**Background**

Packers of boxed goods still stack cartons by hand at the end of many lines. A full carton weighs up to 21 kg, and people don't last long at that work. We need a collaborative palletizing workstation: a robot arm that takes cartons from its own short infeed conveyor and stacks them on pallets. The buyers run their stations themselves and pay for every repair.

**Goals**

- Arm rated for 25 kg including the gripper, with a reach of 1,798 mm. Cartons of 430 × 280 × 355 mm stay upright.
- Eight cartons a minute.
- Two pallets of 1,200 × 1,200 × 140 mm on the floor, so that one can be changed while the other fills. Stacks up to 1,600 mm above the floor, out to the pallet's edge.
- People walk beside it without a fence. Speed and force are monitored to PL d (ISO 13849-1).
- A carton doesn't fall when power or air fails.
- One fitter changes a joint's drive on site within a shift, with hand tools and few kinds of spares.
- Operators choose the stacking pattern at the station.

**Constraints**

- 200 stations a year, at a works cost of about 25,000 dollars.
- Whole cell within 3.8 m across the pallets and 3.3 m along the line, control gear included.
- Without conveyor and pallets, at most 400 kg. It is moved by a truck with forks up to 150 mm wide and 45 mm thick.
- The line before it delivers cartons at 650 to 700 mm above the floor.
- 230 V, 16 A single phase, 2.5 kW. Compressed air of 0.5 to 0.8 MPa is at hand.
- Tool flange to ISO 9409-1-50-4-M6, for grippers that buyers own.
- Indoor packing hall with card dust and drips. Control housing IP32.

## Design

**Where the shoulder has to be**

I start with the worst carton places. The pallets stand on both sides of the base, so the far corner carton has its centre 1,465 mm out and 405 mm along, which is 1,520 mm from the arm's vertical axis. The tool hangs plumb, with the wrist axis 261 mm above the carton's top.

The reach in the brief divides into 900 mm of upper arm, 768 mm of forearm and 130 mm from wrist axis to flange. With the tool plumb only the first two count: 1,668 mm. The wrist lies 158 mm to the side, so the arm's own plane has to cover 1,512 mm.

An arm standing directly on a 110 mm base has its shoulder at 485 mm. For a 1,600 mm stack the wrist must rise to 1,861 mm, and √(1,512² + 1,376²) = 2,044 mm is out of reach. A lifting column would solve that, but it adds a drive, guides and one more thing to repair. A fixed column does it alone: with the shoulder at 1,420 mm the lowest far carton needs 1,651 mm, and the highest has room to spare. The shoulder could be only 40 mm higher before the lowest layer is lost.

The same sum fixes the base at 800 mm wide. At 850 mm the far carton needs 1,673 mm.

**How many joints**

Four driven axes and a parallelogram would keep the tool plumb, but the rods form pinch points beside people. Six axes do more than upright cartons ask, and a further joint of some 3 kg at the wrist adds 3 × 9.81 × 1.67 = 49 Nm at a shoulder that has none to give. I take five: base, shoulder, elbow, wrist pitch and tool turn.

Holding 25 kg at full stretch, tool plumb, with estimated link masses:

- Shoulder: 9.81 × (25 × 1.668 + 22 × 0.45 + 17 × 1.1 + 6 × 1.668) = about 790 Nm. The size 45 strain-wave gear bears 806 Nm on average and 1,070 Nm at peaks. The motor gives 10 × 120 × 0.75 = 900 Nm for good.
- Elbow: 9.81 × (31 × 0.768 + 17 × 0.2) = about 267 Nm, against 281 and 459 Nm in the gear and 4 × 120 × 0.75 = 360 Nm from the motor.
- Base: no weight to lift, but 25 × 1.668² + 22 × 0.45² + 17 × 1.1² + 6 × 1.668² = about 111 kg m² to swing. A buyer's gripper that holds its load firmly may start at 4 rad/s². That is 445 Nm, so it gets a drive of the shoulder's size. Its crossed roller bearing carries the 790 Nm as tilt, a couple of about 5.3 kN across its 150 mm roller circle.
- Wrist pitch: a carton's middle hangs 438 mm below the axis. At full reach the base's 120°/s would pull it outward at 7.3 m/s² and ask 21 × 7.3 × 0.438 = 67 Nm while the swing lasts, against 107 Nm at peaks in the gear.
- Tool turn: 0.46 kg m² of carton at 10 rad/s² asks 5 Nm. It gets a drive of the same size as the pitch joint's.

**Three cartridges for five joints**

Because the buyer pays for repairs, each joint is a cartridge, built on the bench and screwed into a machined seat. Three sizes serve all five joints, so three spares cover the arm. Each holds gear, frameless motor, brake, encoders, drive board and a torque sensor with four gauged beams. The sensors let the safety controller watch contact force at every joint. Housings are turned 6061, rotor shafts and torque sensors 42CrMo4. The sensor's dowel is pressed in before the sensor joins the cartridge, so the beams never take that force.

The arm's harness and its 6 mm air tube run through a steel tube in the middle of each joint, 22 mm wide inside at the shoulder and 12 mm at the wrist. Nothing hangs outside to catch on cartons. A rubber clamp at each board keeps twist from the plugs.

**Castings, sheet and the cost aim**

The six links are hollow, four of them bent pipes, and their joint seats must lie true to each other. Die casting would give thinner walls, but with 25,000 dollars for the whole station, 200 of each a year don't pay for six dies. I choose sand-cast A356-T6, milled at the seats, with 5 to 12.5 mm walls. Stress doesn't set them: the full 790 Nm in the upper arm's 170 mm section, 7 mm thick, gives about 6 MPa. Even three times that at a hatch's edge is far below the 60 MPa or so that the alloy bears in fatigue. Slanted hatches at the corners open the way to screws and boards. Five covers are moulded in PC-ABS with drafted screw recesses, and the small wrist cap is printed in PA12.

The housing, the base plates and the pallet guides are laser-cut and, where needed, bent. That needs no press tools. Edges within reach are deburred before they are coated. Flat gaskets are cut the same way.

**A base that a truck can lift**

A 40 mm steel slab of the deck's size would weigh 1.587 × 0.8 × 0.04 × 7,850 = 400 kg by itself. I weld a 5 mm deck on 6 mm ribs and 12 mm side plates, with two fork openings of 300 × 55 mm. Deck, belly plate and the two middle ribs make a box across the base. The arm's 790 Nm twists each half of it by 395,000 × 388 / (81,000 × 1.07 × 10⁷) = 0.18 mrad, or 0.30 mm at the wrist. A 6 mm deck would make the box only 5 % stiffer, for 10 kg more. The column is a 200 × 200 × 6 mm tube. Under 790 Nm it leans 790,000 × 881 / (210,000 × 2.8 × 10⁷) = 0.12 mrad, or 0.20 mm at the wrist. An 8 mm wall would save 0.05 mm of that, and also weigh 10 kg more. Its head is faced after welding, and the arm's four M12 bolts land just inside the tube's corners.

Unanchored, the levelling feet alone, 358 mm to each side, give 405 × 9.81 × 0.358 = 1,422 Nm against tipping. The loaded arm, held still, takes 790 Nm of that. Some 630 Nm are left, and the shoulder's brake can hold 13 × 120 = 1,560 Nm. So four floor tabs take anchors.

The control gear stands in line behind the column, in a housing 400 mm wide between the pallets. A 30° console carries a 13.3 inch screen, the stop button and the main switch. Foam or rubber seals the door, the service panel, the console, the screen, the roof round the arm's foot and the joint between the two hoods.

**Holding card**

A clamp would need room between stacked cartons, so I lift from above by vacuum. Eighteen cups with 32 mm mouths give 434 N at only 30 kPa, against 206 N of carton. A 120°/s swing at full reach would also drag it sideways with 21 × 7.3 = 153 N, and at a friction of 0.5 the cups hold only (434 - 206) × 0.5 = 114 N. A start at 4 rad/s² would drag it with 21 × 4 × 1.668 = 140 N, which is too much as well. So with this gripper the controller keeps loaded swings to 50°/s and 1.8 rad/s². That drags with 27 N outward and 63 N along the swing, together 68 N. It tips the carton with 68 × 0.178 = 12 Nm, and over their outer row, 66 mm from the middle, the cups hold (434 - 206) × 0.066 = 15 Nm. The ejector has a non-return valve, and the vent valve is closed without current. Card leaks, so a 5 litre receiver feeds the ejector if the supply fails: from 7 to 5 bar it gives 10 litres, or at best 5 s at 120 l/min, as the tube's loss uses up part of the 2 bar. In that time the arm has to set the carton down. Four flange screws release the whole gripper; air and current couple in the flange.

The conveyor has ten 50 mm rollers at 95 mm, so a carton travelling lengthwise lies on at least four once it is fully on. A 115 rpm gearmotor moves it at 0.3 m/s through round belts.

**Power, assembly and service**

The motors together could draw more than a 16 A socket allows. The controller plans moves for 1.9 kW on a 48 V bus. Through a 92 % supply that is 2.07 kW from the mains.

Base and column are bolted up first, then the mounting plate, its control gear, pedestal and cabinet. The finished arm is slung onto the column, plugged in and given its gripper. For a repair the covers come off, the next link is unscrewed from inside, and the cartridge is drawn out. The base's drive asks more: the screws inside the foot are reached only from below, so the arm has to come off the column first. The pitch joint's screws are reached only once the tool-turn drive is out of the wrist.

**Check against the brief**

- Payload: not shown yet with the tool plumb, out to 1,668 mm, since on estimated masses the shoulder's gear has only 2 % to spare and the elbow's 5 %. The links have to be weighed, and lightened if they exceed the estimate. Reach: 1,798 mm, but there, with the tool level, the pitch joint misses the full load as a lasting hold. It needs about 37 Nm even with the load's centre at the flange, and at a cautious 16 kPa of air-gap shear the small motor keeps up only 33 Nm. One must be bought that proves 37 / (100 × 0.75) = 0.49 Nm for good. The shoulder then needs an estimated 825 Nm and the elbow 304 Nm, both above their gears' average limits. Those count only turning; a hold has to stay under the peaks of 1,070 and 459 Nm, and does. The motors give 900 and 360 Nm, so the shoulder's, with 9 % to spare, is to be tested.
- Stacks: met by geometry, to about 1,860 mm at the far corner. The lowest layer has only 17 mm of reach left. A pallet 20 mm further out than drawn loses it, so each needs a stop, which isn't in the model yet. Clearance on each path is to be tested.
- Eight a minute: to be tested. A 90° swing takes 2.3 s loaded and 1.3 s empty, together 3.6 s of the 7.5 s. That leaves 3.9 s to pick the carton and set it down. The model's sample cycle, one move after the other, takes 8.5 s, so lifts and swings have to overlap.
- Two pallets: met for room, one on each side of the base, 3,210 mm across both. Changing one while the other fills waits for the radars.
- PL d without a fence: missed as long as there are no radars, and otherwise to be validated. There are no hard stops, so only the safety controller keeps the arm off the housing. At full reach 120°/s is 3.5 m/s, too fast for any contact, so safety radars must slow the arm when someone comes near. They belong on the pallet guides and also at the console end, which a full stack hides from the guides. Their number, aim and range have to be worked out from the way the arm needs to slow down.
- Carton kept at a failure: missed if the air fails at 0.5 MPa, or if the power fails in a loaded swing, and otherwise to be tested on real card. Without power the base's brake closes at once and stops the arm at up to 1,560 / 111 = 14 rad/s², which drags the carton with 21 × 14 × 1.668 = 490 N. A buffer must feed drives, brakes and controls until the arm has come gently to rest, which takes the loaded base 0.5 s at 1.8 rad/s². Its circuit and what it must store have to be worked out.
- Drive change in a shift: missed at base and shoulder for one fitter with hand tools alone. The base needs the whole arm, about 86 kg, slung off the column, and the shoulder needs a hoist for the 45 kg beyond it. So a hand-cranked crane for 100 kg belongs to the fitter's kit, and both changes are to be tested with it. The other three joints are to be tested too. Room is tight, with about 3 mm between the base's cables and the shoulder's board.
- Pattern choice at the station: to be tested. The console's screen is there for it, but the software is still to be written.
- Cell: met, 3,440 × 2,974 mm of 3,800 × 3,300 mm.
- Mass: not shown yet, and to be weighed. The pieces add up to about 384 kg: base 136, column 52, housing 64, its equipment 25, pallet guides 17, arm and gripper 90. With an 8 mm column wall and a 6 mm deck it would be about 403 kg. The 16 kg left below the limit must cover the cables and all that the open points add, or side plates and housing must get lighter. Forks: met, 150 × 45 mm in openings of 300 × 55 mm.
- Infeed height: met, 650 to 730 mm.
- Mains: 2.5 kW to be measured; 430 W remain for conveyor and controls. Their ratings add up to 200 + 106 + 120 = 426 W before losses and to more than 430 W with them, so the moves must be planned for less than 1.9 kW, or the conveyor must pause at their peaks.
- Air supply: missed at its lower end, and to be tested there again. At 0.5 MPa the tube's losses leave the ejector below its 5 bar, and the receiver has no reserve. It takes an ejector for 3 bar and a larger receiver, to be sized by the tube's loss.
- Tool flange: met for the screws, the 31.5 mm recess, the 6 mm pin and the 63 mm outside centring. The flange is 118 mm across and would miss the last, so its face is turned down by 6 mm round a 63 mm shoulder. The heads of its own six screws lie 2 mm below the tool's face. The pin is pressed in and stands 6 mm out, so it must become removable for grippers without a hole for it.
- IP32: to be tested. The service panel laps its opening by 22 mm, which alone wouldn't keep drips from creeping in, so a foam seal lies in the lap. The arm's seals are to be tested against dust and drips too, and the ejector still lacks a filter against card dust.
- Works cost: not costed, which has to be done before release. Sand casting, laser-cut sheet and three shared cartridge sizes serve it.

**Open points**

- Radars, the power buffer, the pallet stops, the removable flange pin, the dust filter and the 3 bar ejector with its larger receiver aren't in the model that follows.
- They and the proof of the pitch joint's motor hold up its release.

design.py (build123d, millimetres) builds the pieces and their assembly, and ends with product, the parts list, where each made piece names the folder of its shop programs. Part 1 of 6:

FILE: design.py
"""Cobot palletizing workstation: a five-axis arm (25 kg, 1798 mm) on a fixed column, with its cabinet, vacuum gripper and pick conveyor."""

import math
from collections import defaultdict
from dataclasses import dataclass, field
from functools import cache, partial
from types import SimpleNamespace

from build123d import *


# ---------------------------------------------------------------- sizes of the arm
FOOT_Z, AXIS1_SEAM_Z, AXIS2_Z = 1045, 1145, 1420
UPPER_ARM, FOREARM, FLANGE_DROP = 900, 768, 130
UPPER_RISE, FOREARM_FALL = 33, 48
ARM_SEAM_Y, WRIST_SEAM_Y, AXIS5_Y, AXIS5_SEAM = 144, -79, -158, 72
SEAM = 1  # gap between two links
SHOULDER_R, ELBOW_R, WRIST_R, HAND_R, CAP_R = 106, 93, 58, 61, 55
UPPER_NEAR_Y, UPPER_FAR_Y, UPPER_CROWN_Y = 190, 355, 366
CAP_TOP, CAP_EDGE = 88, 8
FOOT_D, FOOT_RIM, FOOT_CIRCLE, FOOT_SEAT_D, FOOT_GRIP = 260, 22, 238, 25, 19
FOOT_ROOM_D, FOOT_DOWELS, FOOT_CABLE_Z = 196, 228, 20
RING_X, BAND_X, SPLICE_X = 222, 232, 256  # blue ring, bright band and the band's end, from axis 3
RING_D, RING_SEAT_D, BAND_D = 150, 143, 146
BAND_LIP, BAND_PLAY = 1.5, 0.2  # the band's lip lies between the elbow's end and the forearm's shoulder
SPIGOT_D, SPIGOT_BORE, SPIGOT_SOLID, SPIGOT_GROOVE = 130, 90, 32, 8  # the forearm's end under the band
SPLICE_T, SPLICE_M, SPLICE_CIRCLE, SPLICE_BACK_D, SPLICE_DOWEL = 14, 8, 108, 126, 6  # the flange inside the elbow that it is screwed against
SPLICE_ANGLES = (25, -7, -39, 155, 187, 219)  # of those screws, each in line with the elbow's hatch
BASE_CLOCK, SHOULDER_CLOCK = 55, 193  # the two cartridges in the shoulder are turned so that the lower board's plugs and screws face the hatch
COVER_WALL, COVER_SEAT, COVER_DRAFT, GASKET_T, GASKET_GAP = 3, 3, 1, 1, 0.8
FIT, LINK_FIT, SQUEEZE = 0.05, 0.12, 0.06  # what a pilot is smaller than a turned bore, and than a casting's; what a bush is larger than its seat
GEAR_FIT, SLIDE_FIT = 0.01, 0.02  # the play of the pilots that centre a gear's mesh, and of a bearing ring that floats
TUBE_PRESS, GROUND_PRESS, TAIL_PRESS = 0.03, 0.02, 0.01  # the interference of a cable tube, of a ground ring or pin in its seat, and of the thin tail bearing

# The three joint cartridges: large (axes 1 and 2), medium (3), small (4 and 5)
CARTRIDGE = dict(
    name=("L", "M", "S"), gear=(45, 32, 20), ratio=(120, 120, 100), rated=(806, 281, 64), peak=(1070, 459, 107),
    motor_nm=(10, 4, 0.85), rpm=(2400, 2400, 3900), watts=(2500, 1000, 350), amps=(58, 24, 8), peak_amps=(69, 30, 13.4), brake_nm=(13, 5, 1.2),
    # crossed roller bearing, and the screws that pass through it into the link
    ring_d=(185, 150, 100), ring_split=(150, 116, 75), ring_bore=(118, 86, 54), ring_w=(26, 22, 15), proud=(12, 12, 8),
    mount_m=(6, 6, 4), mount_circle=(171, 136, 90), mount_n=(16, 12, 12), seat_t=(16, 16, 12), seat_bore=(158, 116, 82),
    # strain-wave gear
    gear_l=(56, 42, 27), spline_d=(155, 110, 70), spline_w=(19, 14, 7.5), spline_m=(8, 5, 3), spline_circle=(140, 100, 62), spline_n=(16, 16, 16), shelf_t=(12, 12, 5),
    cup_d=(115, 82, 51.5), boss_d=(74, 54, 35), boss_bore=(36, 26, 18), boss_t=(8, 6, 4), boss_m=(12, 8, 5), boss_circle=(54, 40, 26), boss_n=(8, 8, 8),
    wave_m=(4, 4, 3), wave_circle=(42, 37, 28.5), wave_n=(6, 4, 4),
    # output flange, torque sensor, cable tube
    flange_t=(10, 8, 5), sensor_d=(148, 114, 74), sensor_ring=(114, 86, 53), sensor_t=(16, 12, 8), beam_w=(14, 10, 6),
    sensor_m=(8, 6, 4), sensor_circle=(132, 100, 64), sensor_n=(12, 8, 8), sensor_bore=(40, 30, 22),
    hub_d=(96, 72, 44), hub_m=(8, 6, 4), hub_circle=(76, 56, 33), hub_n=(12, 12, 8), hub_wall=(16, 14, 6), hub_seat=(17, 13, 9.5), dowel=(5, 4, 3),
    tube_d=(26, 21, 16), tube_bore=(22, 17, 12), inner_seal_d=(34, 29, 22), inner_seal_w=(4, 4, 3), tail=(25, 20, 15), tail_d=(32, 27, 21), tail_name=(6705, 6704, 6702),
    # motor casing, motor, shaft and bearings
    wall_t=(20, 18, 16), recess=(4, 0, 0), casing_d=(154, 110, 80), unit_circle=(174, 136, 90), rear_m=(4, 4, 3),
    stator_d=(138, 94, 68), stator_bore=(100, 64, 42), stack=(40, 40, 10), winding=(5, 6, 5), rotor_bore=(44, 34, 24), rotor_pocket=(17, 0, 0),
    seal_d=(68, 60, 48), seal_w=(7, 5, 4), front=(50, 45, 35), front_d=(65, 58, 47), front_name=(6810, 6809, 6807), shoulder_d=(54, 48.5, 38.5),
    rear=(40, 30, 20), rear_d=(52, 42, 32), rear_name=(6808, 6806, 6804), shaft_bore=(30, 25, 17), flats=(38, 28.4, 19),
    # brake, encoders, board carrier, board and its heat pad (from and to which radius, and its width), seam seal
    brake_d=(100, 76, 52), brake_t=(22, 20, 14), brake_m=(4, 4, 3), brake_circle=(90, 66, 44), code_d=(50, 40, 28), reader_d=(66, 56, 42),
    lid_t=(4, 3, 2.5), carrier_foot=(7.5, 4, 4), board_d=(132, 104, 76), board_slot=(8, 0, 0), pad=((20, 42, 42), (19, 36, 38), (15, 28, 28)), lip_d=(200, 165, 108), lip_w=(8, 8, 5),
    # the board's studs; the large board's stand outside the carrier, where a driver passes the cartridge above
    stud_circle=(122, 72, 52), stud_angles=((139, 235, 331), (0, 112, 248), (0, 112, 248)), stud_l=(35, 6, 6),
    # the 48 V cores that reach the joint and their place in its tube; the motor's leads (one a phase of 4 x 2.5 mm2, one of 6 x 1.5, one of 3 x 1.5), their bushes, where their arch begins and their slot in the carrier
    core=(4.2, 4.2, 2.6), tube_lane=(6.5, 5.5, 4.1), motor_lead=(6.3, 6.5, 4.4), lead_n=(3, 1, 1), lead_d=(8.5, 8.5, 6.5), lead_r=(58, 41.5, 29), lead_rise=(0.45, 0.6, 0.6), slot_w=(34, 13, 11), slot_r=(7, 6, 5),
    # catalogue masses in grams
    spline_g=(1120, 420, 130), cup_g=(400, 170, 55), wave_g=(780, 300, 95), outer_g=(1750, 1050, 340), inner_g=(1300, 720, 210),
    stator_g=(2200, 1150, 210), rotor_g=(1180, 640, 75), brake_g=(820, 430, 140),
)
BALL_W, TAIL_W, BOARD_T, PILOT, RIM_H, CARRIER_WALL = 7, 4, 1.6, 2, 1.5, 3
MOTOR_FLANGE_T, WAVE_PILOT, LEAD_PITCH = 3, 2.5, 10  # the motor casing's flange behind the gear housing; how deep the wave generator sits on the shaft; from one motor lead to the next
RECESS_BORE, ROTOR_RIM = 90, 8  # the large casing's recess for the winding lies round this hub; the large rotor's magnets and yoke
SPRING_H, SPRING_T, SPRING_WAVES, SNAP_T, SNAP_DEPTH = 1.5, 0.3, 3, 1.2, 0.5  # the front bearing's wave spring as fitted; the rings at the shaft's two bearings
CODE_T, CODE_GAP, CODE_SCREW, READER_T = 6, 0.5, 2.3, 10
BOARD_GAP, STUD_SEAT, HEAT_PAD_T = 3, 7.5, 3.5
SADDLE_H, STRAP_W, STRAP_T, STRAP_HEAD, STRAND_GRIP, HUB_GRIP_T = 6, 3.6, 1.1, 4.5, 0.3, 5  # the cable clamps: how far the saddle stands over the board, its tie, and what a hole is smaller than its strand
DATA_D, AIR_D, FLAT_D, FLAT_LANE = 3.8, 6, 0.4, (-0.9, 0)
# the strands of the arm's harness: their angle in each cable tube, and how much nearer to its axis they lie than the 48 V cores
STRANDS = {"plus": (90, 0), "minus": (270, 0), "data": (180, 0.3), "air": (0, 1.3)}
WASHERS = {8: (16, 2), 6: (12, 1.6), 4: (9, 0.8)}  # hardened and captive, under the screws of hubs and splice
TAB_WASHER, FOOT_WASHER = (8.4, 21, 4), (13, 24, 2.5)  # DIN 7349 M8 and ISO 7089 M12
ORING_CORD, ORING_GROOVE, ORING_DEPTH, RUBBER_GRIP = 1.5, 2, 1.15, 0.4
# the sockets on the drive boards, as radius and angle
SOCKETS = {"L": {"power in": (53, 258), "power out": (53, 292), "bus in": (57, 217), "bus out": (46, 224), "torque": (38, 251), "brake": (27, 243), "encoder": (38, 275), "motor": (49, 180)},
           "M": {"power in": (39.5, 281), "power out": (42, 324), "bus in": (46, 17), "bus out": (33, 27), "torque": (46, 48), "brake": (46, 131), "encoder": (30, 80), "motor": (42.5, 180)},
           "S": {"power in": (32, 221), "power out": (32, 139), "bus in": (25, 319), "bus out": (25, 41), "torque": (33, 322), "tool": (33, 285), "brake": (33, 62), "encoder": (33, 38), "motor": (32.5, 180)}}
# the power plugs: the pitch of their poles, how high they stand when mated, and their sockets' pegs (inward, across).
# A contact bears 50 A and 6 mm2 in a Mini-Fit Sr, 23 A and 2.5 mm2 in a Mega-Fit, 15 A in an XT30 or an MR30
PLUG_KINDS = {"Mini-Fit Sr": (10, 33, ()), "Mega-Fit 2x6": (11.4, 23, ((3.2, -19.4), (3.2, 19.4))), "Mega-Fit 2x3": (5.7, 23, ((3.2, -10.9), (3.2, 10.9))),
              "XT30": (5, 16.5, ()), "MR30": (3.5, 15, ())}
PLUGS = {"L": {"power in": "Mini-Fit Sr", "power out": "Mini-Fit Sr", "motor": "Mega-Fit 2x6"}, "M": {"power in": "Mini-Fit Sr", "power out": "XT30", "motor": "Mega-Fit 2x3"},
         "S": {"power in": "XT30", "power out": "XT30", "motor": "MR30"}}


def cartridge_size(column):
    """One column of the table, with its stations along z: 0 is the seam, the output lies toward +z."""
    s = SimpleNamespace(**{key: row[column] for key, row in CARTRIDGE.items()})
    s.ring_z = s.proud - s.ring_w
    s.shelf_z = s.proud - s.gear_l
    s.split_z = s.shelf_z - s.shelf_t
    s.seat_z = s.split_z - MOTOR_FLANGE_T
    s.spigot_d = s.cup_d + 3
    s.nose_z = s.shelf_z + WAVE_PILOT
    s.seal_z = s.shelf_z - 1 - s.seal_w
    s.front_z = s.seal_z - 1.5 - BALL_W
    s.motor_z = s.shelf_z - s.wall_t
    s.stack_z = s.motor_z + s.recess - 1.5 - s.winding
    s.rear_z = s.stack_z - s.stack - s.winding - 1.5 - PILOT
    s.brake_z = s.rear_z - BALL_W
    s.yoke_z = s.brake_z - s.brake_t
    s.motor_code_z = s.yoke_z - CODE_GAP - CODE_T
    s.tail_z = s.motor_code_z + 1
    s.step_z = s.motor_code_z - CODE_GAP
    s.lid_z = s.step_z - CODE_T - CODE_GAP
    s.top_z = s.lid_z - s.lid_t
    s.board_z = s.top_z - BOARD_GAP
    s.board_bore = s.tail_d
    s.clamp_d, s.saddle_d = s.tube_bore + 4, s.tail_d - 0.6
    s.clamp_z, s.saddle_z = s.lid_z - TAIL_W - 1, s.board_z - BOARD_T - SADDLE_H
    s.rim_d = s.brake_d + 4
    s.sensor_z = s.proud + s.flange_t
    s.hub_z = s.sensor_z + s.sensor_t + 1 + PILOT
    s.tube_z = s.sensor_z - 1
    s.oring_z = s.ring_z / 2
    return s


LARGE, MEDIUM, SMALL = map(cartridge_size, range(3))

# ---------------------------------------------------------------- sizes of the gripper
TOOL_D, TOOL_PLATE_T = 118, 12
TOOL_ROOM_D, TOOL_CIRCLE = 76, 98
ISO_CIRCLE, ISO_RECESS, ISO_RECESS_DEPTH, ISO_RIM_D, ISO_RIM_H = 50, 31.5, 6, 63, 6  # ISO 9409-1-50-4-M6
AIR_WAY, AIR_PORT_M, AIR_SEAL, AIR_SEAL_SEAT, AIR_SEAL_GAP, COUPLING_L = 5, 6, (6, 1.5), (9, 1), 0.2, 18  # the tool's air couples on the axis, in the flange's recess
CONTACT_AT, CONTACT_M, CONTACT_TAIL, CONTACT_PLUG_L = (-10.5, 0), 8, 6, 12
POST_D, POST_GRIP, POST_SEAL, POST_SEAL_SEAT, ADAPTER_SCREWS = 19, 16, (12, 2), (16, 0.8), 56  # the four flange screws pass the vacuum room in sealed posts
ADAPTER_D, ADAPTER_L = 75, 54
GRIP_L, GRIP_W, GRIP_H, GRIP_PLATE_T, GRIP_GROOVE = 255, 175, 38, 8, (10, 2)
GRIP_WALL, GRIP_ROOF, EJECTOR_Z, EJECTOR_L, EJECTOR_M, VENT_VALVE_L = 12, 7, 21, 75, 22, 55  # the vacuum room, its ejector and its vent valve
SWITCH_ROOM, SWITCH_ROOM_AT, SWITCH_H = (25, 44), (-18.8, 0), 26  # the vacuum switch's place in the adapter
SWITCH_PORT, LEAD_PORT, ELBOW_ARM, TUBE_SEAT = (-26, 0), (-12, 0), 16, 10  # what passes the room's roof
VALVE_LEAD_D, VALVE_LEAD_PITCH, SWITCH_TERMINALS = 1.2, 1.8, (1.2, 2.5)  # the vent valve's leads, and where they leave the vacuum switch
CUPS, CUP_PITCH, CUP_H, CUP_LIP = (5, 4), (52, 44), 30, 36
CARTON, CARTON_EDGE, TAPE_W, TAPE_T = (430, 280, 355), 4, 48, 0.3

# ---------------------------------------------------------------- sizes of the station
BASE_X0, BASE_X1, BASE_W, BASE_H, BASE_CLEAR, DECK_T, PLATE_T, SIDE_T, END_T = -777, 890, 800, 110, 4, 5, 6, 12, 10
BEAM_L, BEAM_W, BEAM_H, BEAM_WALL, BEAM_R, BEAM_WINDOW, SENSOR_Y, SENSOR_Z = 1300, 80, 100, 8, 18, (80, 44), 485, 40  # a pallet sensor looks out of each window
FORK_W, FORK_H, FORK_GAP = 300, 55, 160
TAB_W, TAB_T, TAB_H, TAB_OUT, TAB_Y, TAB_SCREW_Z, TAB_PITCH = 80, 10, 105, 85, 245, 70, 40
LEVEL_X, LEVEL_W, SPANNER_GAP = (-560, 520), 60, 100  # the levelling feet, each behind a notch for the spanner
COLUMN_W, COLUMN_WALL, COLUMN_R, PAD_W, PAD_T, PAD_PITCH = 200, 6, 16, 300, 15, 128
HEAD_W, HEAD_PLATE_T, HEAD_T, HEAD_BOSS, HEAD_MIDDLE_D, HEAD_CLAMPS = 270, 25, 24, 8, 180, 140  # the column's head, raw and as faced after welding
ROOF_GAP, ROOF_SEAL_D = 5, 300  # the pedestal's roof stands clear of the arm's foot, over a foam ring
HOUSING_W, HOUSING_TOP, HOUSING_EDGE, SHEET_T, HOUSING_FLANGE, FLANGE_SCREW_Y = 400, 1047, 20, 1.5, 30, 181
PEDESTAL_X, CABINET_X, FRONT_R = -440, 145, 50
FRONT_JOINT_X = 828  # the rounded front is a sheet of its own, welded on and ground flush
PEDESTAL_SCREW_X = (-390, -200, 100)
SILL_X, SILL_W, SILL_T, SILL_SCREW_Y = (170, 810), 36, 4, (-125, 0, 125)  # the cabinet is screwed down by two sills, beside the mounting plate's ends
FRAME_W, FRAME_T, FRAME_SCREW_Z, FRAME_SCREW_Y, GUSSET = 30, 3, (220, 400, 560, 770, 960), 150, (77, 28, 8)  # the frames at the seam of the two hoods, and the hinges' gussets
ACCESS_D = 14  # the holes for a driver in the pedestal's end
FOAM_T, FOAM_GAP = 3, 2  # the housing's seals, free and fitted
CONSOLE_X, CONSOLE_SLOPE, CONSOLE_T = 528, 30, 3
LEDGE, LEDGE_OPENING, LEDGE_STUDS, LEDGE_Y = (1, 416.5), (20, 404, 344), (80, 200, 320), 184  # the frame that the console is screwed to, and its opening
SCREEN, SCREEN_S, SCREEN_STUDS = (166, 294), 118, (120, 318)  # s runs down the slope
BUTTON_S, BUTTON_Y, WELL_S, WELL_Y = 268, (-140, -47, 47, 140), 352, 90
WELL_D, WELL_RIM, WELL_DEPTH, WELL_FLOOR, PANEL_HOLE = 100, 108, 28, 3, 22.5
KEY_W, KEY_R = 3.2, 12.85  # the notch of a panel hole to IEC 60947-5-1
SWITCH_TAIL, SWITCH_FLAT = 26, 8.5  # the main switch's neck, which its contact block sits on
VENT_AT, VENT_W, VENT_OUT, VENT_HOLE, VENT_SCREWS = (255, 930), 155, 14, 120, 138
GRILLE_Z, GRILLE_SLOT, GRILLE_PITCH, GRILLE_COUNT = 215, (38, 4), (42, 9), (4, 18)
LAMP_AT, CONFIRM_AT = (400, 115), (455, 115)
SERVICE_AT, SERVICE_HOLE, SERVICE_LAP = (-260, 560), (260, 660), 22  # the panel in the pedestal's far side
DOOR_AT, DOOR_HOLE, DOOR_LAP, DOOR_T, DOOR_GAP = (500, 500), (540, 600), 14, 2, FOAM_GAP
HINGE_X, HINGE_Z, HINGE_IN, HINGE_SCREWS, HINGE_NECK, LOCK_AT = 204, (300, 700), 11, (-24, 48), 30, (750, 555)
DOOR_RIB, DOOR_RIB_L, DOOR_RIB_X, DOOR_RIB_PITCH = 20, 500, 695, 550
PANEL_X0, PANEL_X1, PANEL_Y, PANEL_TOP, PANEL_T, PANEL_SCREW_X = 190, 790, -144, 790, 4, (250, 500, 750)  # mounting plate
DIN_Z, DIN_L, DUCT_Z, TRUNK_X = (530, 730), 560, (345, 635), 205
INLETS = {"sensors": (-30, 160), "air": (30, 260), "conveyor": (90, 160), "mains": (150, 260)}  # y and z in the pedestal's end
AIR_UNIT_AT, RECEIVER_AT, RECEIVER_D, RECEIVER_H = (120, 620), (-286, -92), 150, 340  # its foot screws pass beside the base's rib
BOX_X0, BOX_X1, BOX_W, BOX_H, BOX_T, BOX_STUDS, BOX_SOCKETS = -335, -136, 120, 62, 2, ((-305, 35), (-165, 35)), (-290, -210)
BOX_INLET, BOX_INLET_D, BOX_OUTLET_D, STANDOFF_D = (-250, -24), 20, 24, 7.1
ARM_SOCKET_AT, ARM_SOCKET_D, ARM_PLUG_Z, ARM_PLUG_ARM, FOOT_CABLE_D, SLEEVE_D, SLEEVE_L = (-245, 24), 40, 34, 38, 22, 23.8, 46  # the arm's connector under the box
GUIDE_SPAN, GUIDE_START, GUIDE_H, GUIDE_W, GUIDE_T, SHOE_L = 3440, 380, 80, 45, 4, 150
GUIDE_WINDOWS, GUIDE_WINDOW, GUIDE_HOLE_Y, GUIDE_BOLTS, SHOE_SCREW = (925, 1125, 1325), (100, 45), 760, (420, 600), 30
GUIDE_END_L, GUIDE_END_W, GUIDE_SOLE_T = 100, 80, 12
HOLDER_L, HOLDER_W, HOLDER_H, HOLDER_T, HOLDER_SCREWS = 115, 70, 95, 3, (30, 70)
PALLET, PALLET_H, PALLET_X, PALLET_GAP, PALLET_SLOT, PALLET_SLOT_AT = 1200, 140, -20, 5, (200, 60), 352
PALLET_WALL = 5

# ---------------------------------------------------------------- sizes of the conveyor
LINE_X, LINE_L, LINE_W = -1495, 1000, 710
RAIL_W, RAIL_H, RAIL_Z = 30, 120, 545
RAIL_WALL, RAIL_RIB, RAIL_FOOT, RAIL_FOOT_T, RAIL_SCREW_Y = 3, 9, 22, 5, 314
LEG, LEG_WALL, LEG_Z, LEG_CAP, LEG_X, LEG_Y, LEG_SCREW_X = (80, 40), 2, 70, 8, 455, 325, 473
LOW_RAIL_Z, MID_RAIL_Z, TIE_X, TIE_W = 112, 382, 285, 30
ROLLERS, ROLLER_D, ROLLER_PITCH, ROLLER_Z = 10, 50, 95, 625
AXLE_D, GROOVE_D, GROOVES, BELT_D, DRIVE_Y = 12, 38.4, (-295, -270), 5, -122  # round belts from roller to roller
STOP_X, STOP_Z, STOP_SCREW_X, STOP_SCREW_Z = 495, (552, 660), 474, (585, 640)
MOTOR_Z, MOTOR_Y, MOTOR_SCREWS, MOTOR_T, STOP_T = 470, -97, 74, 6, 3
GUARD_X, GUARD_Y, GUARD_Z, GUARD_SCREWS = (348, 378, 483), -140, (407, 540), ((358, 430), (358, 490))  # round the motor's belt

# ISO metric screws, M22 fine: pitch, clearance hole, head, counterbore, key
METRIC = {3: (0.5, 3.4, 5.5, 6.5, 2.5), 4: (0.7, 4.5, 7, 7.6, 3), 5: (0.8, 5.5, 8.5, 10, 4), 6: (1, 6.6, 10, 11, 5), 8: (1.25, 9, 13, 14, 6),
          10: (1.5, 11, 16, 18, 8), 12: (1.75, 13.5, 18, 20, 10), 16: (2, 17.5, 24, 26, 14), 22: (1.5, 24, 33, 36, 17)}
LOW = (Align.CENTER, Align.CENTER, Align.MIN)
HIGH = (Align.CENTER, Align.CENTER, Align.MAX)
UP, X_WAY, Y_WAY = Vector(0, 0, 1), Vector(1, 0, 0), Vector(0, 1, 0)


# ================================================================ features
def half_section(points):
    """(radius, z) corners from (diameter, z) or (diameter, z, chamfer)."""
    corners, out = [Vector(p[0] / 2, p[1]) for p in points], []
    for k, (p, corner) in enumerate(zip(points, corners)):
        neighbours = (corners[k - 1], corners[(k + 1) % len(corners)])
        out += [corner + (n - corner).normalized() * p[2] for n in neighbours] if len(p) > 2 else [corner]
    return [(round(v.X, 4), round(v.Y, 4)) for v in out]


def turn(points, mode=Mode.ADD, on=Plane.XY):
    """Revolves a half section about the normal of a plane."""
    with BuildSketch(Plane(on.origin, x_dir=on.x_dir, z_dir=-on.y_dir)) as section_sketch:
        Polygon(*half_section(points), align=None)
    return revolve(section_sketch.sketch, Axis(on.origin, on.z_dir), mode=mode)


def ring(bore, d, z0, z1):
    return [(bore, z0), (d, z0), (d, z1), (bore, z1)]


def circle_of(d, count, start=0):
    return [(d / 2 * math.cos(a), d / 2 * math.sin(a)) for a in (math.radians(start + 360 * k / count) for k in range(count))]


def corners_of(x, y, at=(0, 0)):
    return [(at[0] + i * x / 2, at[1] + j * y / 2) for i in (-1, 1) for j in (-1, 1)]


def top(z):
    return Plane.XY.offset(z)


def under(z):
    """The face at z that looks down; x keeps its sense but y changes its sign."""
    return Plane((0, 0, z), x_dir=(1, 0, 0), z_dir=(0, 0, -1))


def wall_x(x, way=1):
    return Plane((x, 0, 0), x_dir=(0, way, 0), z_dir=(way, 0, 0))


def flipped(spots):
    return [(x, -y) for x, y in spots]


@dataclass
class Holes:
    """Like holes that go into a face. kind: drill, ream or tap; seat: a counterbore's diameter and depth, which begins `over` above the face."""
    face: Plane
    spots: list
    d: float
    depth: float
    kind: str = "drill"
    blind: bool = False
    seat: tuple = None
    over: float = 0
    sink: float = 0

    @property
    def core(self):
        return round(self.d - METRIC[self.d][0], 2) if self.kind == "tap" else self.d

    @property
    def core_depth(self):
        return self.depth + 2 * METRIC[self.d][0] if self.kind == "tap" else self.depth

    def places(self, lift=0):
        """Where a screw's head bears."""
        return [self.face.location * Pos(x, y, lift - (self.seat[1] if self.seat else 0)) for x, y in self.spots]

    def threads(self):
        ends = lambda x, y: [list(self.face.from_local_coords((x, y, z))) for z in (0, -self.depth)]
        return [{"male": False, "d": self.d, "pitch": METRIC[self.d][0], **dict(zip(("from", "to"), ends(x, y)))} for x, y in self.spots]


def tapped(face, spots, m, depth, blind=True):
    return Holes(face, spots, m, depth, "tap", blind)


def clear(face, spots, m, depth, sunk=False):
    return Holes(face, spots, METRIC[m][1], depth, seat=(METRIC[m][3], m + 0.5) if sunk else None)


def drill(*sets):
    """Cuts sets of holes in the part that is being built."""
    for h in sets:
        mouth = [(h.seat[0], h.over), (h.seat[0], -h.seat[1]), (h.d, -h.seat[1])] if h.seat else [(h.d, h.over)]
        if h.sink:
            mouth = [(h.sink, 1), (h.sink, 0), (h.d, (h.d - h.sink) / 2)]
        foot = [(0, -h.depth)]
        if h.blind:
            foot = [(h.core, -h.depth), (h.core, -h.core_depth)] if h.kind == "tap" else []
            foot += [(0, -h.core_depth - 0.18 * h.core)]
        with BuildPart() as cutter:
            turn([(0, mouth[0][1]), *mouth, (h.d, -h.depth), *foot])
        with Locations(h.face), Locations(*h.spots):
            add(cutter.part, mode=Mode.SUBTRACT)


def turned_part(points, *holes):
    with BuildPart() as part:
        turn(points)
        drill(*holes)
    return part.part


def block(x0, x1, y0, y1, z0, z1, mode=Mode.ADD):
    with Locations(((x0 + x1) / 2, (y0 + y1) / 2, (z0 + z1) / 2)):
        Box(abs(x1 - x0), abs(y1 - y0), abs(z1 - z0), mode=mode)


# ================================================================ standard parts
def make_screw(m, length, kind="ISO4762"):
    head, key, tip = METRIC[m][2], METRIC[m][4], min(0.6, 0.12 * m)
    crown = {"ISO4762": [(m, 0), (head, 0), (head, m, 0.1 * m), (0, m)],
             "ISO7380": [(m, 0), (1.9 * m, 0), (1.9 * m, 0.08 * m), (1.6 * m, 0.3 * m), (0.8 * m, 0.55 * m), (0, 0.55 * m)],
             "ISO10642": [(m, -0.62 * m), (2.24 * m, 0), (0, 0)]}[kind]
    with BuildPart() as screw:
        turn([(0, -length), (m, -length, tip), *crown])
        with BuildSketch(top(crown[-1][1])):
            RegularPolygon(key / 2 * (1 if kind == "ISO4762" else 0.8), 6, major_radius=False)
        extrude(amount=-m * (0.55 if kind == "ISO4762" else 0.33), mode=Mode.SUBTRACT)
    return screw.part


def make_washer_screw(m, length):
    """Its washer stands on z = 0."""
    d, t = WASHERS[m]
    with BuildPart() as screw:
        with Locations((0, 0, t)):
            add(make_screw(m, length))
        Cylinder(d / 2, t, align=LOW)
    return screw.part


def make_nut(m, flats, height):
    with BuildPart() as nut:
        with BuildSketch():
            RegularPolygon(flats / 2, 6, major_radius=False)
            Circle(m / 2, mode=Mode.SUBTRACT)
        extrude(amount=height)
    return nut.part


def make_lock_nut():
    with BuildPart() as nut:
        add(make_nut(5, 8, 4.7))
        turn([(5, 4.7), (7.5, 4.7), (7.5, 6.2, 0.55), (5, 6.2)])
    return nut.part


def make_dowel(d, length):
    return turned_part([(0, 0), (d, 0, d / 10), (d, length, d / 10), (0, length)])


def make_diamond_pin(d, length):
    """Its shank is pressed home. The half that stands out is relieved along y, and touches its hole only across x."""
    with BuildPart() as pin:
        turn([(0, 0), (d + GROUND_PRESS, 0, d / 10), (d + GROUND_PRESS, length / 2), (d, length / 2), (d, length, d / 10), (0, length)])
        with BuildSketch(top(length / 2)):
            Circle(d)
            Polygon((0.65 * d, 0), (0, 0.42 * d), (-0.65 * d, 0), (0, -0.42 * d), align=None, mode=Mode.SUBTRACT)
        extrude(amount=length / 2, mode=Mode.SUBTRACT)
    return pin.part


def make_ball_ring(bore, d, inner, w=BALL_W):
    """The row of balls is drawn as a rib on the inner ring, which runs in the outer's race."""
    split_d = bore + 0.32 * (d - bore)
    row = lambda root, play: [(root, w / 3 - play), (root + 1.6, w / 3 - play), (root + 1.6, 2 * w / 3 + play), (root, 2 * w / 3 + play)]
    return turned_part([(bore, 0), (split_d, 0), *row(split_d, 0), (split_d, w), (bore, w)] if inner else [(split_d + 0.5, w), (d, w, 0.3), (d, 0, 0.3), (split_d + 0.5, 0), *row(split_d + 0.5, 0.05)])


def make_wave_spring(d):
    """Its crests are drawn 0.15 into what they press on."""
    rise, steps = SPRING_H + 0.3 - SPRING_T, 8
    with BuildPart() as wave:
        for k in range(steps + 1):
            z = SPRING_H / 2 - rise / 2 * math.cos(math.tau * k / steps)
            with BuildSketch(Plane.XZ.rotated((0, 0, 360 * k / steps / SPRING_WAVES))):
                with Locations((d / 2 - 1.5, z)):
                    Rectangle(2.4, SPRING_T)
        loft(ruled=True)
    with BuildPart() as spring:
        with PolarLocations(0, SPRING_WAVES):
            add(wave.part)
    return spring.part


def make_snap_ring(shaft):
    with BuildPart() as snap:
        turn(ring(shaft - 2 * SNAP_DEPTH, shaft + 2.5, 0, SNAP_T))
        block(-1.5, 1.5, 0, shaft, 0, SNAP_T, Mode.SUBTRACT)
    return snap.part


def make_lip_seal(shaft, d, w):
    """A rotary shaft seal; its lip is 1 tight on the shaft."""
    return turned_part([(shaft + 1.5, 0), (d + RUBBER_GRIP, 0), (d + RUBBER_GRIP, w), (d - 2, w), (d - 2, 1.5), (shaft + 3.5, 1.5), (shaft + 2.5, w - 1), (shaft - 1, w - 1.5), (shaft - 1, w - 2)])


def make_inner_seal(shaft, d, w):
    """A narrow shaft seal; its lip is 0.6 tight on the shaft."""
    return turned_part([(shaft + 1, 0), (d + RUBBER_GRIP, 0), (d + RUBBER_GRIP, w), (d - 1.6, w), (d - 1.6, 1), (shaft + 2.8, 1), (shaft + 2, w - 0.5), (shaft - 0.6, w - 0.8), (shaft - 0.6, w - 1.2)])


def make_oring(bore, cord):
    with BuildPart() as oring:
        Torus((bore + cord) / 2, cord / 2)
    return oring.part


def make_spacer_stud(length):
    """A brass hexagon stud, M3 outside below and inside above."""
    with BuildPart() as stud:
        with BuildSketch():
            RegularPolygon(2.75, 6, major_radius=False)
        extrude(amount=length)
        turn([(0, 0), (3, 0), (3, -5, 0.3), (0, -5)])
        turn(ring(0, 3, length - 5, length), Mode.SUBTRACT)
    return stud.part


# ================================================================ joint cartridge
def mount_spots(s, into_link):
    """Every fourth screw only holds the cartridge together; the others go on into the link."""
    return [p for k, p in enumerate(circle_of(s.mount_circle, s.mount_n)) if bool(k % 4) == into_link]


def unit_spots(s):
    """Four screws keep motor and gear together until the link's screws clamp both."""
    return circle_of(s.unit_circle, 4, 180 / s.mount_n)


def gear_housing_section(s):
    """It centres circular spline and output bearing; the wave generator passes its bore."""
    pilot = s.ring_d - LINK_FIT
    return [(s.ring_split + 6, s.ring_z, 0.3), (pilot, s.ring_z, 0.3), (pilot, s.split_z, 0.8), (s.spigot_d, s.split_z, 0.5), (s.spigot_d, s.shelf_z, 0.3),
            (s.spline_d, s.shelf_z), (s.spline_d, s.ring_z - PILOT - 0.5), (s.ring_split + 6, s.ring_z - PILOT - 0.5)]


def gear_housing_holes(s):
    return [clear(top(s.ring_z), mount_spots(s, True), s.mount_m, s.ring_z - s.split_z),
            tapped(top(s.ring_z), mount_spots(s, False), s.mount_m, 2.5 * s.mount_m + 1.5),
            tapped(top(s.shelf_z), circle_of(s.spline_circle, s.spline_n, 180 / s.spline_n), s.spline_m, s.shelf_t, False),
            tapped(under(s.split_z), flipped(unit_spots(s)), 3, 8.5)]


def make_gear_housing(s):
    return turned_part(gear_housing_section(s), *gear_housing_holes(s))


def casing_section(s):
    """Its spigot centres it in the gear housing. The front bearing floats in it, on a wave spring."""
    spigot, face_z, floating = s.spigot_d - GEAR_FIT, s.shelf_z - 1, s.front_d + SLIDE_FIT
    return [(s.seal_d, face_z, 0.5), (spigot, face_z, 0.8), (spigot, s.split_z), (s.ring_d - 1, s.split_z, 0.3), (s.ring_d - 1, s.seat_z, 0.3), (s.casing_d, s.seat_z), (s.casing_d, s.rear_z, 0.5),
            (s.stator_d, s.rear_z, 0.5), (s.stator_d, s.stack_z), (s.stator_d - 3, s.stack_z), (s.stator_d - 3, s.motor_z),
            (s.front_d - 5, s.motor_z), (s.front_d - 5, s.front_z - SPRING_H), (floating, s.front_z - SPRING_H), (floating, s.seal_z, 0.2), (s.seal_d, s.seal_z)]


def rear_spots(s):
    return circle_of((s.stator_d + s.casing_d) / 2, 4, 45)


def casing_holes(s):
    return [clear(top(s.split_z), mount_spots(s, True), s.mount_m, MOTOR_FLANGE_T), tapped(under(s.rear_z), rear_spots(s), s.rear_m, 12),
            Holes(under(s.seat_z), flipped(unit_spots(s)), METRIC[3][1], MOTOR_FLANGE_T, sink=6.8)]


def casing_recess(s):
    """Bore and diameter of the ring in the front wall that the winding's end stands in."""
    return RECESS_BORE, s.stator_d - 3


def make_motor_casing(s):
    with BuildPart() as casing:
        turn(casing_section(s))
        if s.recess:
            turn(ring(*casing_recess(s), s.motor_z, s.motor_z + s.recess), Mode.SUBTRACT)
        drill(*casing_holes(s))
    return casing.part


def rear_flange_section(s):
    """Its rim centres the brake inside and the board carrier outside."""
    rim_z = s.brake_z - RIM_H
    return [(s.rear_d - 4, s.rear_z + PILOT), (s.stator_d - SLIDE_FIT, s.rear_z + PILOT, 0.4), (s.stator_d - SLIDE_FIT, s.rear_z), (s.casing_d, s.rear_z, 0.3), (s.casing_d, s.brake_z, 0.5),
            (s.rim_d - SLIDE_FIT, s.brake_z), (s.rim_d - SLIDE_FIT, rim_z, 0.3), (s.brake_d, rim_z, 0.3), (s.brake_d, s.brake_z), (s.rear_d, s.brake_z, 0.4), (s.rear_d, s.rear_z), (s.rear_d - 4, s.rear_z)]


def lead_spots(s):
    return [(LEAD_PITCH * (k - (s.lead_n - 1) / 2), s.lead_r) for k in range(s.lead_n)]


def rear_flange_holes(s):
    face = under(s.brake_z)
    return [clear(face, rear_spots(s), s.rear_m, BALL_W + 0.1), tapped(face, circle_of(s.brake_circle, 3, 60), s.brake_m, BALL_W + PILOT, False),
            Holes(face.offset(RIM_H), lead_spots(s), s.lead_d, RIM_H + BALL_W + PILOT)]


def make_rear_flange(s):
    with BuildPart() as flange:
        turn(rear_flange_section(s))
        drill(*rear_flange_holes(s))
    return flange.part


def snap_grooves(s):
    """The diameter of the seat and the z of the bearing's face, and of the ring's far face."""
    return (s.front, s.front_z + BALL_W, s.front_z + BALL_W + SNAP_T), (s.rear, s.brake_z, s.brake_z - SNAP_T)


def rotor_shaft_section(s, stock=0):
    """Wave generator, seal and front bearing come off over its nose, and the rotor stays on. The seal's land is hardened; it and the bearings' seats (k5) are ground, from so much stock on the diameter."""
    seat_z, land, front, rear, rotor = s.stack_z + 1, s.front - SLIDE_FIT + stock, s.front + stock, s.rear + stock, s.rotor_bore - FIT
    (_, front_z0, front_z1), (_, rear_z0, rear_z1) = snap_grooves(s)
    front_root, rear_root = s.front - 2 * SNAP_DEPTH, s.rear - 2 * SNAP_DEPTH
    return [(s.inner_seal_d, s.nose_z, 0.4), (land, s.nose_z, 0.5 + stock / 2), (land, front_z1), (front_root, front_z1), (front_root, front_z0), (front, front_z0), (front, s.front_z),
            (s.shoulder_d, s.front_z, 0.2), (s.shoulder_d, seat_z, 0.3), (rotor, seat_z), (rotor, s.rear_z, 0.3), (rear, s.rear_z), *ring(rear, rear_root, rear_z0, rear_z1), (rear, s.tail_z, 0.4 + stock / 2),
            (s.shaft_bore, s.tail_z, 0.3), (s.shaft_bore, s.nose_z - s.inner_seal_w), (s.inner_seal_d, s.nose_z - s.inner_seal_w)]


def wave_spots(s):
    return circle_of(s.wave_circle, s.wave_n)


def rotor_shaft_holes(s):
    return [tapped(top(s.nose_z), wave_spots(s), s.wave_m, 2.5 * s.wave_m + 0.5)]


def make_rotor_shaft(s):
    with BuildPart() as shaft:
        turn(rotor_shaft_section(s))
        for side in (-1, 1):  # the flats that the brake and the code ring hold by
            block(side * s.flats / 2, side * s.rear, -s.rear, s.rear, s.tail_z, s.brake_z - 2 * SNAP_T, Mode.SUBTRACT)
        drill(*rotor_shaft_holes(s))
    return shaft.part


def sensor_spots(s):
    return circle_of(s.sensor_circle, s.sensor_n, 180 / s.sensor_n)


def hub_spots(s):
    return circle_of(s.hub_circle, s.hub_n, 180 / s.hub_n)


def output_flange_section(s):
    """The cable tube is pressed in from the gear's side, up to a shoulder."""
    cup_z, pilot, boss = s.proud - PILOT, s.ring_bore - GEAR_FIT, s.boss_bore - GEAR_FIT
    return [(s.tube_bore, s.sensor_z + 1, 0.8), (s.sensor_ring - FIT, s.sensor_z + 1, 0.3), (s.sensor_ring - FIT, s.sensor_z), (s.sensor_d, s.sensor_z, 0.3), (s.sensor_d, s.proud, 0.3),
            (pilot, s.proud), (pilot, cup_z, 0.4), (boss, cup_z), (boss, cup_z - PILOT, 0.3), (s.tube_d, cup_z - PILOT, 0.3), (s.tube_d, s.tube_z), (s.tube_bore, s.tube_z)]


def output_flange_holes(s):
    return [clear(top(s.sensor_z), sensor_spots(s), s.sensor_m, s.flange_t),
            tapped(top(s.sensor_z + 1), circle_of(s.boss_circle, s.boss_n), s.boss_m, s.flange_t + 1 + PILOT, False)]


def make_output_flange(s):
    with BuildPart() as flange:
        turn(output_flange_section(s))
        drill(*output_flange_holes(s))
    return flange.part


def sensor_section(s):
    face_z = s.sensor_z + s.sensor_t
    return [(s.sensor_bore, s.hub_z, 0.5), (s.hub_d - LINK_FIT, s.hub_z, 0.4), (s.hub_d - LINK_FIT, face_z), (s.sensor_d, face_z, 0.3), (s.sensor_d, s.sensor_z, 0.3),
            (s.sensor_ring, s.sensor_z, 0.3), (s.sensor_ring, s.sensor_z + PILOT), (s.sensor_bore, s.sensor_z + PILOT, 0.5)]


def sensor_windows(s):
    """Middle radius, width and half angle of the four slots that leave the beams."""
    r, width = (s.hub_d + s.sensor_ring) / 4, (s.sensor_ring - s.hub_d) / 2 - 1
    return r, width, 45 - math.degrees((s.beam_w + width) / 2 / r)


def sensor_holes(s):
    through = s.hub_z - s.sensor_z - PILOT
    return [clear(top(s.sensor_z + s.sensor_t), sensor_spots(s), s.sensor_m, s.sensor_t, True), tapped(top(s.hub_z), hub_spots(s), s.hub_m, through, False),
            Holes(top(s.hub_z), [(s.hub_circle / 2, 0)], s.dowel, through, "ream")]


def make_torque_sensor(s):
    r, width, half = sensor_windows(s)
    with BuildPart() as sensor:
        turn(sensor_section(s))
        with BuildSketch(top(s.sensor_z + s.sensor_t)):
            for middle in range(45, 360, 90):
                SlotArc(Edge.make_circle(r, start_angle=middle - half, end_angle=middle + half), width)
        extrude(amount=-s.sensor_t, mode=Mode.SUBTRACT)
        drill(*sensor_holes(s))
    return sensor.part

def cable_tube_section(s, stock=0):
    """Ground, from so much stock on the diameter; the inner seal runs on a hardened land, and the tail carries the output's code ring and slides in its bearing."""
    d, tail, end_z = s.tube_d + TUBE_PRESS + stock, s.tail - GEAR_FIT + stock, s.lid_z - TAIL_W
    return [(s.tube_bore, s.tube_z), (d, s.tube_z, 0.4 + stock / 2), (d, s.step_z, 0.2 + stock / 2), (tail, s.step_z), (tail, end_z, 0.3 + stock / 2), (s.tube_bore, end_z, 0.5)]


def make_cable_tube(s):
    return turned_part(cable_tube_section(s))


def stud_spots(s):
    return [circle_of(s.stud_circle, 1, angle)[0] for angle in s.stud_angles]


def reader_spots(s):
    return circle_of((s.code_d + 1 + s.reader_d) / 2, 2)


def carrier_section(s):
    """A cup over the brake: it centres the encoders' reader and the tail bearing (seat M7), leads the drive board's heat to the casing, and holds the cable clamp in its neck."""
    d, foot_z, boss_z, room_z, tail_z = s.rim_d + 2 * CARRIER_WALL, s.brake_z - s.carrier_foot, s.board_z + 0.5, s.yoke_z - CODE_GAP, s.lid_z - TAIL_W
    return [(s.rim_d, s.brake_z, 0.4), (s.casing_d, s.brake_z, 0.3), (s.casing_d, foot_z, 0.5), (d, foot_z), (d, s.top_z, 0.5), (s.tail_d + 6, s.top_z), (s.tail_d + 6, boss_z, 0.3),
            (s.saddle_d, boss_z), (s.saddle_d, s.saddle_z, 0.3), (s.clamp_d, s.saddle_z, 0.5), (s.clamp_d, tail_z - 0.5), (s.tail_d - 3, tail_z - 0.5), (s.tail_d - 3, tail_z),
            (s.tail_d - TAIL_PRESS, tail_z), (s.tail_d - TAIL_PRESS, s.lid_z, 0.3), (s.reader_d, s.lid_z), (s.reader_d, room_z, 0.4), (s.rim_d, room_z)]


def carrier_holes(s):
    foot, lid, sunk = under(s.brake_z - s.carrier_foot), under(s.top_z), s.stud_l - BOARD_GAP
    studs = tapped(foot, stud_spots(s), 3, s.carrier_foot, False) if s.stud_circle > s.rim_d else Holes(lid, stud_spots(s), 3, sunk + 6.5, "tap", True, (STUD_SEAT, sunk))
    return [clear(foot, rear_spots(s), s.rear_m, s.carrier_foot), studs, Holes(lid, reader_spots(s), METRIC[3][1], s.lid_t, sink=6.8)]


def slot_end(s):
    """The radius to which the carrier's slot for the leads of motor, brake and reader runs in."""
    return s.reader_d / 2 + 2 - s.slot_r


def make_board_carrier(s):
    with BuildPart() as carrier:
        turn(carrier_section(s))
        with BuildSketch(under(s.top_z)):
            with Locations((0, slot_end(s))):
                RectangleRounded(s.slot_w, s.casing_d / 2, s.slot_r, align=(Align.CENTER, Align.MIN))
        extrude(amount=s.top_z - s.brake_z, mode=Mode.SUBTRACT)
        block(-s.tail_d, 0, -s.tail_d, s.tail_d, s.saddle_z, s.board_z - BOARD_T, Mode.SUBTRACT)  # what is left of the neck over the board is the clamp's saddle
        drill(*carrier_holes(s))
    return carrier.part


def peg_spots(s):
    """Of the sockets that have pegs."""
    return [tuple(Vector(SOCKETS[s.name][name][0] - inward, across).rotate(Axis.Z, SOCKETS[s.name][name][1]))[:2] for name, kind in PLUGS[s.name].items() for inward, across in PLUG_KINDS[kind][2]]


def make_drive_board(s):
    """The bare board, with a notch for the motor's leads; the large one has a slot, by which it comes off past the air tube."""
    with BuildPart() as board:
        with BuildSketch():
            Circle(s.board_d / 2)
            Circle(s.board_bore / 2, mode=Mode.SUBTRACT)
            with Locations(*stud_spots(s)):
                Circle(1.6, mode=Mode.SUBTRACT)
            with Locations((0, s.board_d / 2)):
                Circle(s.board_d / 8, mode=Mode.SUBTRACT)
            if s.board_slot:
                Rectangle(s.board_slot, s.board_d / 2, align=(Align.CENTER, Align.MIN), mode=Mode.SUBTRACT)
            for peg in peg_spots(s):
                with Locations(peg):
                    Circle(1.5, mode=Mode.SUBTRACT)
        extrude(amount=BOARD_T)
    return board.part


def make_heat_pad(s):
    """It lies under the bridge, and is squeezed to the board's gap."""
    inner, outer, width = s.pad
    with BuildPart() as pad:
        block(-outer, -inner, -width / 2, width / 2, 0, HEAT_PAD_T)
    return pad.part


def strand_lane(s, strand):
    angle, inward = STRANDS[strand]
    return circle_of(2 * (s.tube_lane - inward), 1, angle)[0]


def strand_d(s, strand):
    return {"data": DATA_D, "air": AIR_D}.get(strand, s.core)


def make_strand_grip(s, d, length, flat=False):
    """A rubber plug with a tight hole for each lead; the air tube may turn in its own. The slits by which they go in are left off."""
    holes = [Holes(top(length), [strand_lane(s, strand)], strand_d(s, strand) - STRAND_GRIP * (strand != "air"), length) for strand in STRANDS]
    return turned_part(ring(0, d, 0, length), *holes, *[Holes(top(length), [FLAT_LANE], FLAT_D - 0.1, length)] * flat)


def make_cable_clamp(s):
    """It lies in the carrier's neck, where a tie draws it shut, so that the strands' twist and pull don't reach the plugs."""
    return make_strand_grip(s, s.clamp_d + RUBBER_GRIP, s.clamp_z - s.saddle_z, True)


def make_cable_tie(s):
    """Round the saddle, and drawn into the clamp's free half."""
    saddle, rubber = s.saddle_d / 2, s.clamp_d / 2 - STRAND_GRIP
    x, y = -rubber * math.sqrt(1 - (rubber / saddle) ** 2), rubber ** 2 / saddle
    with BuildSketch() as held:
        with BuildLine():
            ThreePointArc((0, -saddle), (saddle, 0), (0, saddle))
            Line((0, saddle), (x, y))
            ThreePointArc((x, y), (-rubber, 0), (x, -y))
            Line((x, -y), (0, -saddle))
        make_face()
    with BuildPart() as tie:
        with BuildSketch():
            offset(held.sketch, STRAP_T)
            with Locations((saddle + STRAP_HEAD / 2, 0)):
                Rectangle(STRAP_HEAD - STRAP_T, STRAP_HEAD)
            add(held.sketch, mode=Mode.SUBTRACT)
        extrude(amount=STRAP_W)
    return tie.part


def ring_holes(s):
    return [clear(top(s.proud), mount_spots(s, into), s.mount_m, s.ring_w, True) for into in (True, False)]


def make_roller_outer(s):
    """Its O-ring lies outside the joint with the casing and all screws."""
    d = s.ring_d - LINK_FIT
    groove = ring(d, s.ring_d - 2 * ORING_DEPTH, s.oring_z + ORING_GROOVE / 2, s.oring_z - ORING_GROOVE / 2)
    return turned_part([(s.ring_split + 0.3, s.proud), (d, s.proud, 0.8), *groove, (d, s.ring_z, 0.3), (s.ring_split + 6 - GEAR_FIT, s.ring_z),
                        (s.ring_split + 6 - GEAR_FIT, s.ring_z - PILOT, 0.3), (s.ring_split + 0.3, s.ring_z - PILOT)], *ring_holes(s))


def roller_threads(s):
    return tapped(top(s.proud), sensor_spots(s), s.sensor_m, s.ring_w, False)


def make_roller_inner(s):
    return turned_part(ring(s.ring_bore, s.ring_split + 0.2, s.ring_z, s.proud), roller_threads(s))


def spline_holes(s):
    return clear(top(s.shelf_z + s.spline_w), circle_of(s.spline_circle, s.spline_n, 180 / s.spline_n), s.spline_m, s.spline_w)


def make_circular_spline(s):
    return turned_part([(s.cup_d + 0.2, s.shelf_z), (s.spline_d - GEAR_FIT, s.shelf_z, 0.4), (s.spline_d - GEAR_FIT, s.shelf_z + s.spline_w), (s.cup_d + 0.2, s.shelf_z + s.spline_w)], spline_holes(s))


def boss_holes(s):
    return clear(under(s.proud - PILOT - s.boss_t), circle_of(s.boss_circle, s.boss_n), s.boss_m, s.boss_t)


def make_flexspline(s):
    z, inside = s.proud - PILOT, s.cup_d - 1.6
    return turned_part([(s.boss_bore, z), (s.boss_d, z), (s.boss_d, z - 0.6), (s.cup_d, z - 0.6, 0.6), (s.cup_d, s.shelf_z), (inside, s.shelf_z), (inside, z - 1.6),
                        (s.boss_d, z - 1.6), (s.boss_d, z - s.boss_t), (s.boss_bore, z - s.boss_t)], boss_holes(s))


def wave_holes(s):
    return clear(top(s.shelf_z + s.spline_w), wave_spots(s), s.wave_m, s.spline_w - WAVE_PILOT)


def make_wave_generator(s):
    """Its recess sits on the shaft's nose."""
    recess, d, z = s.front - GEAR_FIT, s.cup_d - 1.7, s.shelf_z + s.spline_w
    return turned_part([(recess, s.shelf_z), (d, s.shelf_z), (d, z, 0.6), (s.shaft_bore, z), (s.shaft_bore, s.nose_z), (recess, s.nose_z)], wave_holes(s))


def make_stator(s):
    with BuildPart() as stator:
        turn(ring(s.stator_bore, s.stator_d - FIT, s.stack_z - s.stack, s.stack_z))
        turn([(s.stator_bore + 2, s.stack_z + s.winding, 2), (s.stator_d - 5, s.stack_z + s.winding, 2),
              (s.stator_d - 5, s.stack_z - s.stack - s.winding, 2), (s.stator_bore + 2, s.stack_z - s.stack - s.winding, 2)])
    return stator.part


def make_rotor(s):
    """The large one carries its ring of magnets on a web."""
    d, z0, z1 = s.stator_bore - 1.2, s.stack_z - s.stack - 1, s.stack_z + 1
    with BuildPart() as rotor:
        turn(ring(s.rotor_bore, d, z0, z1))
        if s.rotor_pocket:
            for z in (z0, z1 - s.rotor_pocket):
                turn(ring(s.shoulder_d, d - 2 * ROTOR_RIM, z, z + s.rotor_pocket), Mode.SUBTRACT)
    return rotor.part


def brake_holes(s):
    return clear(under(s.yoke_z), circle_of(s.brake_circle, 3, 60), s.brake_m, s.brake_t, True)


def make_brake_yoke(s):
    slot, d = s.brake_circle - 7, s.brake_d - FIT
    return turned_part([(s.rear + 7, s.brake_z), (d, s.brake_z, 0.3), (d, s.yoke_z, 0.5), (s.rear + 7, s.yoke_z),
                        (s.rear + 7, s.brake_z - 5.2), (slot, s.brake_z - 5.2), (slot, s.brake_z - 2), (s.rear + 7, s.brake_z - 2)], brake_holes(s))


def make_brake_disc(s):
    """Its hub slides on the shaft's flats, between the snap ring and the code ring."""
    d, bore, front_z, rear_z = s.brake_circle - 9, s.rear + FIT, s.brake_z - SNAP_T - 0.1, s.yoke_z - CODE_GAP + 0.1
    with BuildPart() as disc:
        turn([(bore, front_z), (s.rear + 6, front_z), (s.rear + 6, s.brake_z - 2.1), (d, s.brake_z - 2.1), (d, s.brake_z - 5.1),
              (s.rear + 6, s.brake_z - 5.1), (s.rear + 6, rear_z), (bore, rear_z)])
        for side in (-1, 1):
            block(side * (s.flats + FIT) / 2, side * (bore + 1) / 2, -s.rear / 6 - 1, s.rear / 6 + 1, rear_z, s.brake_z - 3 * SNAP_T)
    return disc.part


def code_screw(s, output):
    """The set screw's hole in a code ring's hub; the two tracks lie side by side."""
    bore, z = (s.tail, s.step_z - CODE_T + CODE_SCREW) if output else (s.rear, s.motor_code_z + CODE_T - CODE_SCREW)
    return tapped(wall_x(s.code_d / 2), [(0, z)], 3, (s.code_d - bore) / 2 + 0.2, False)
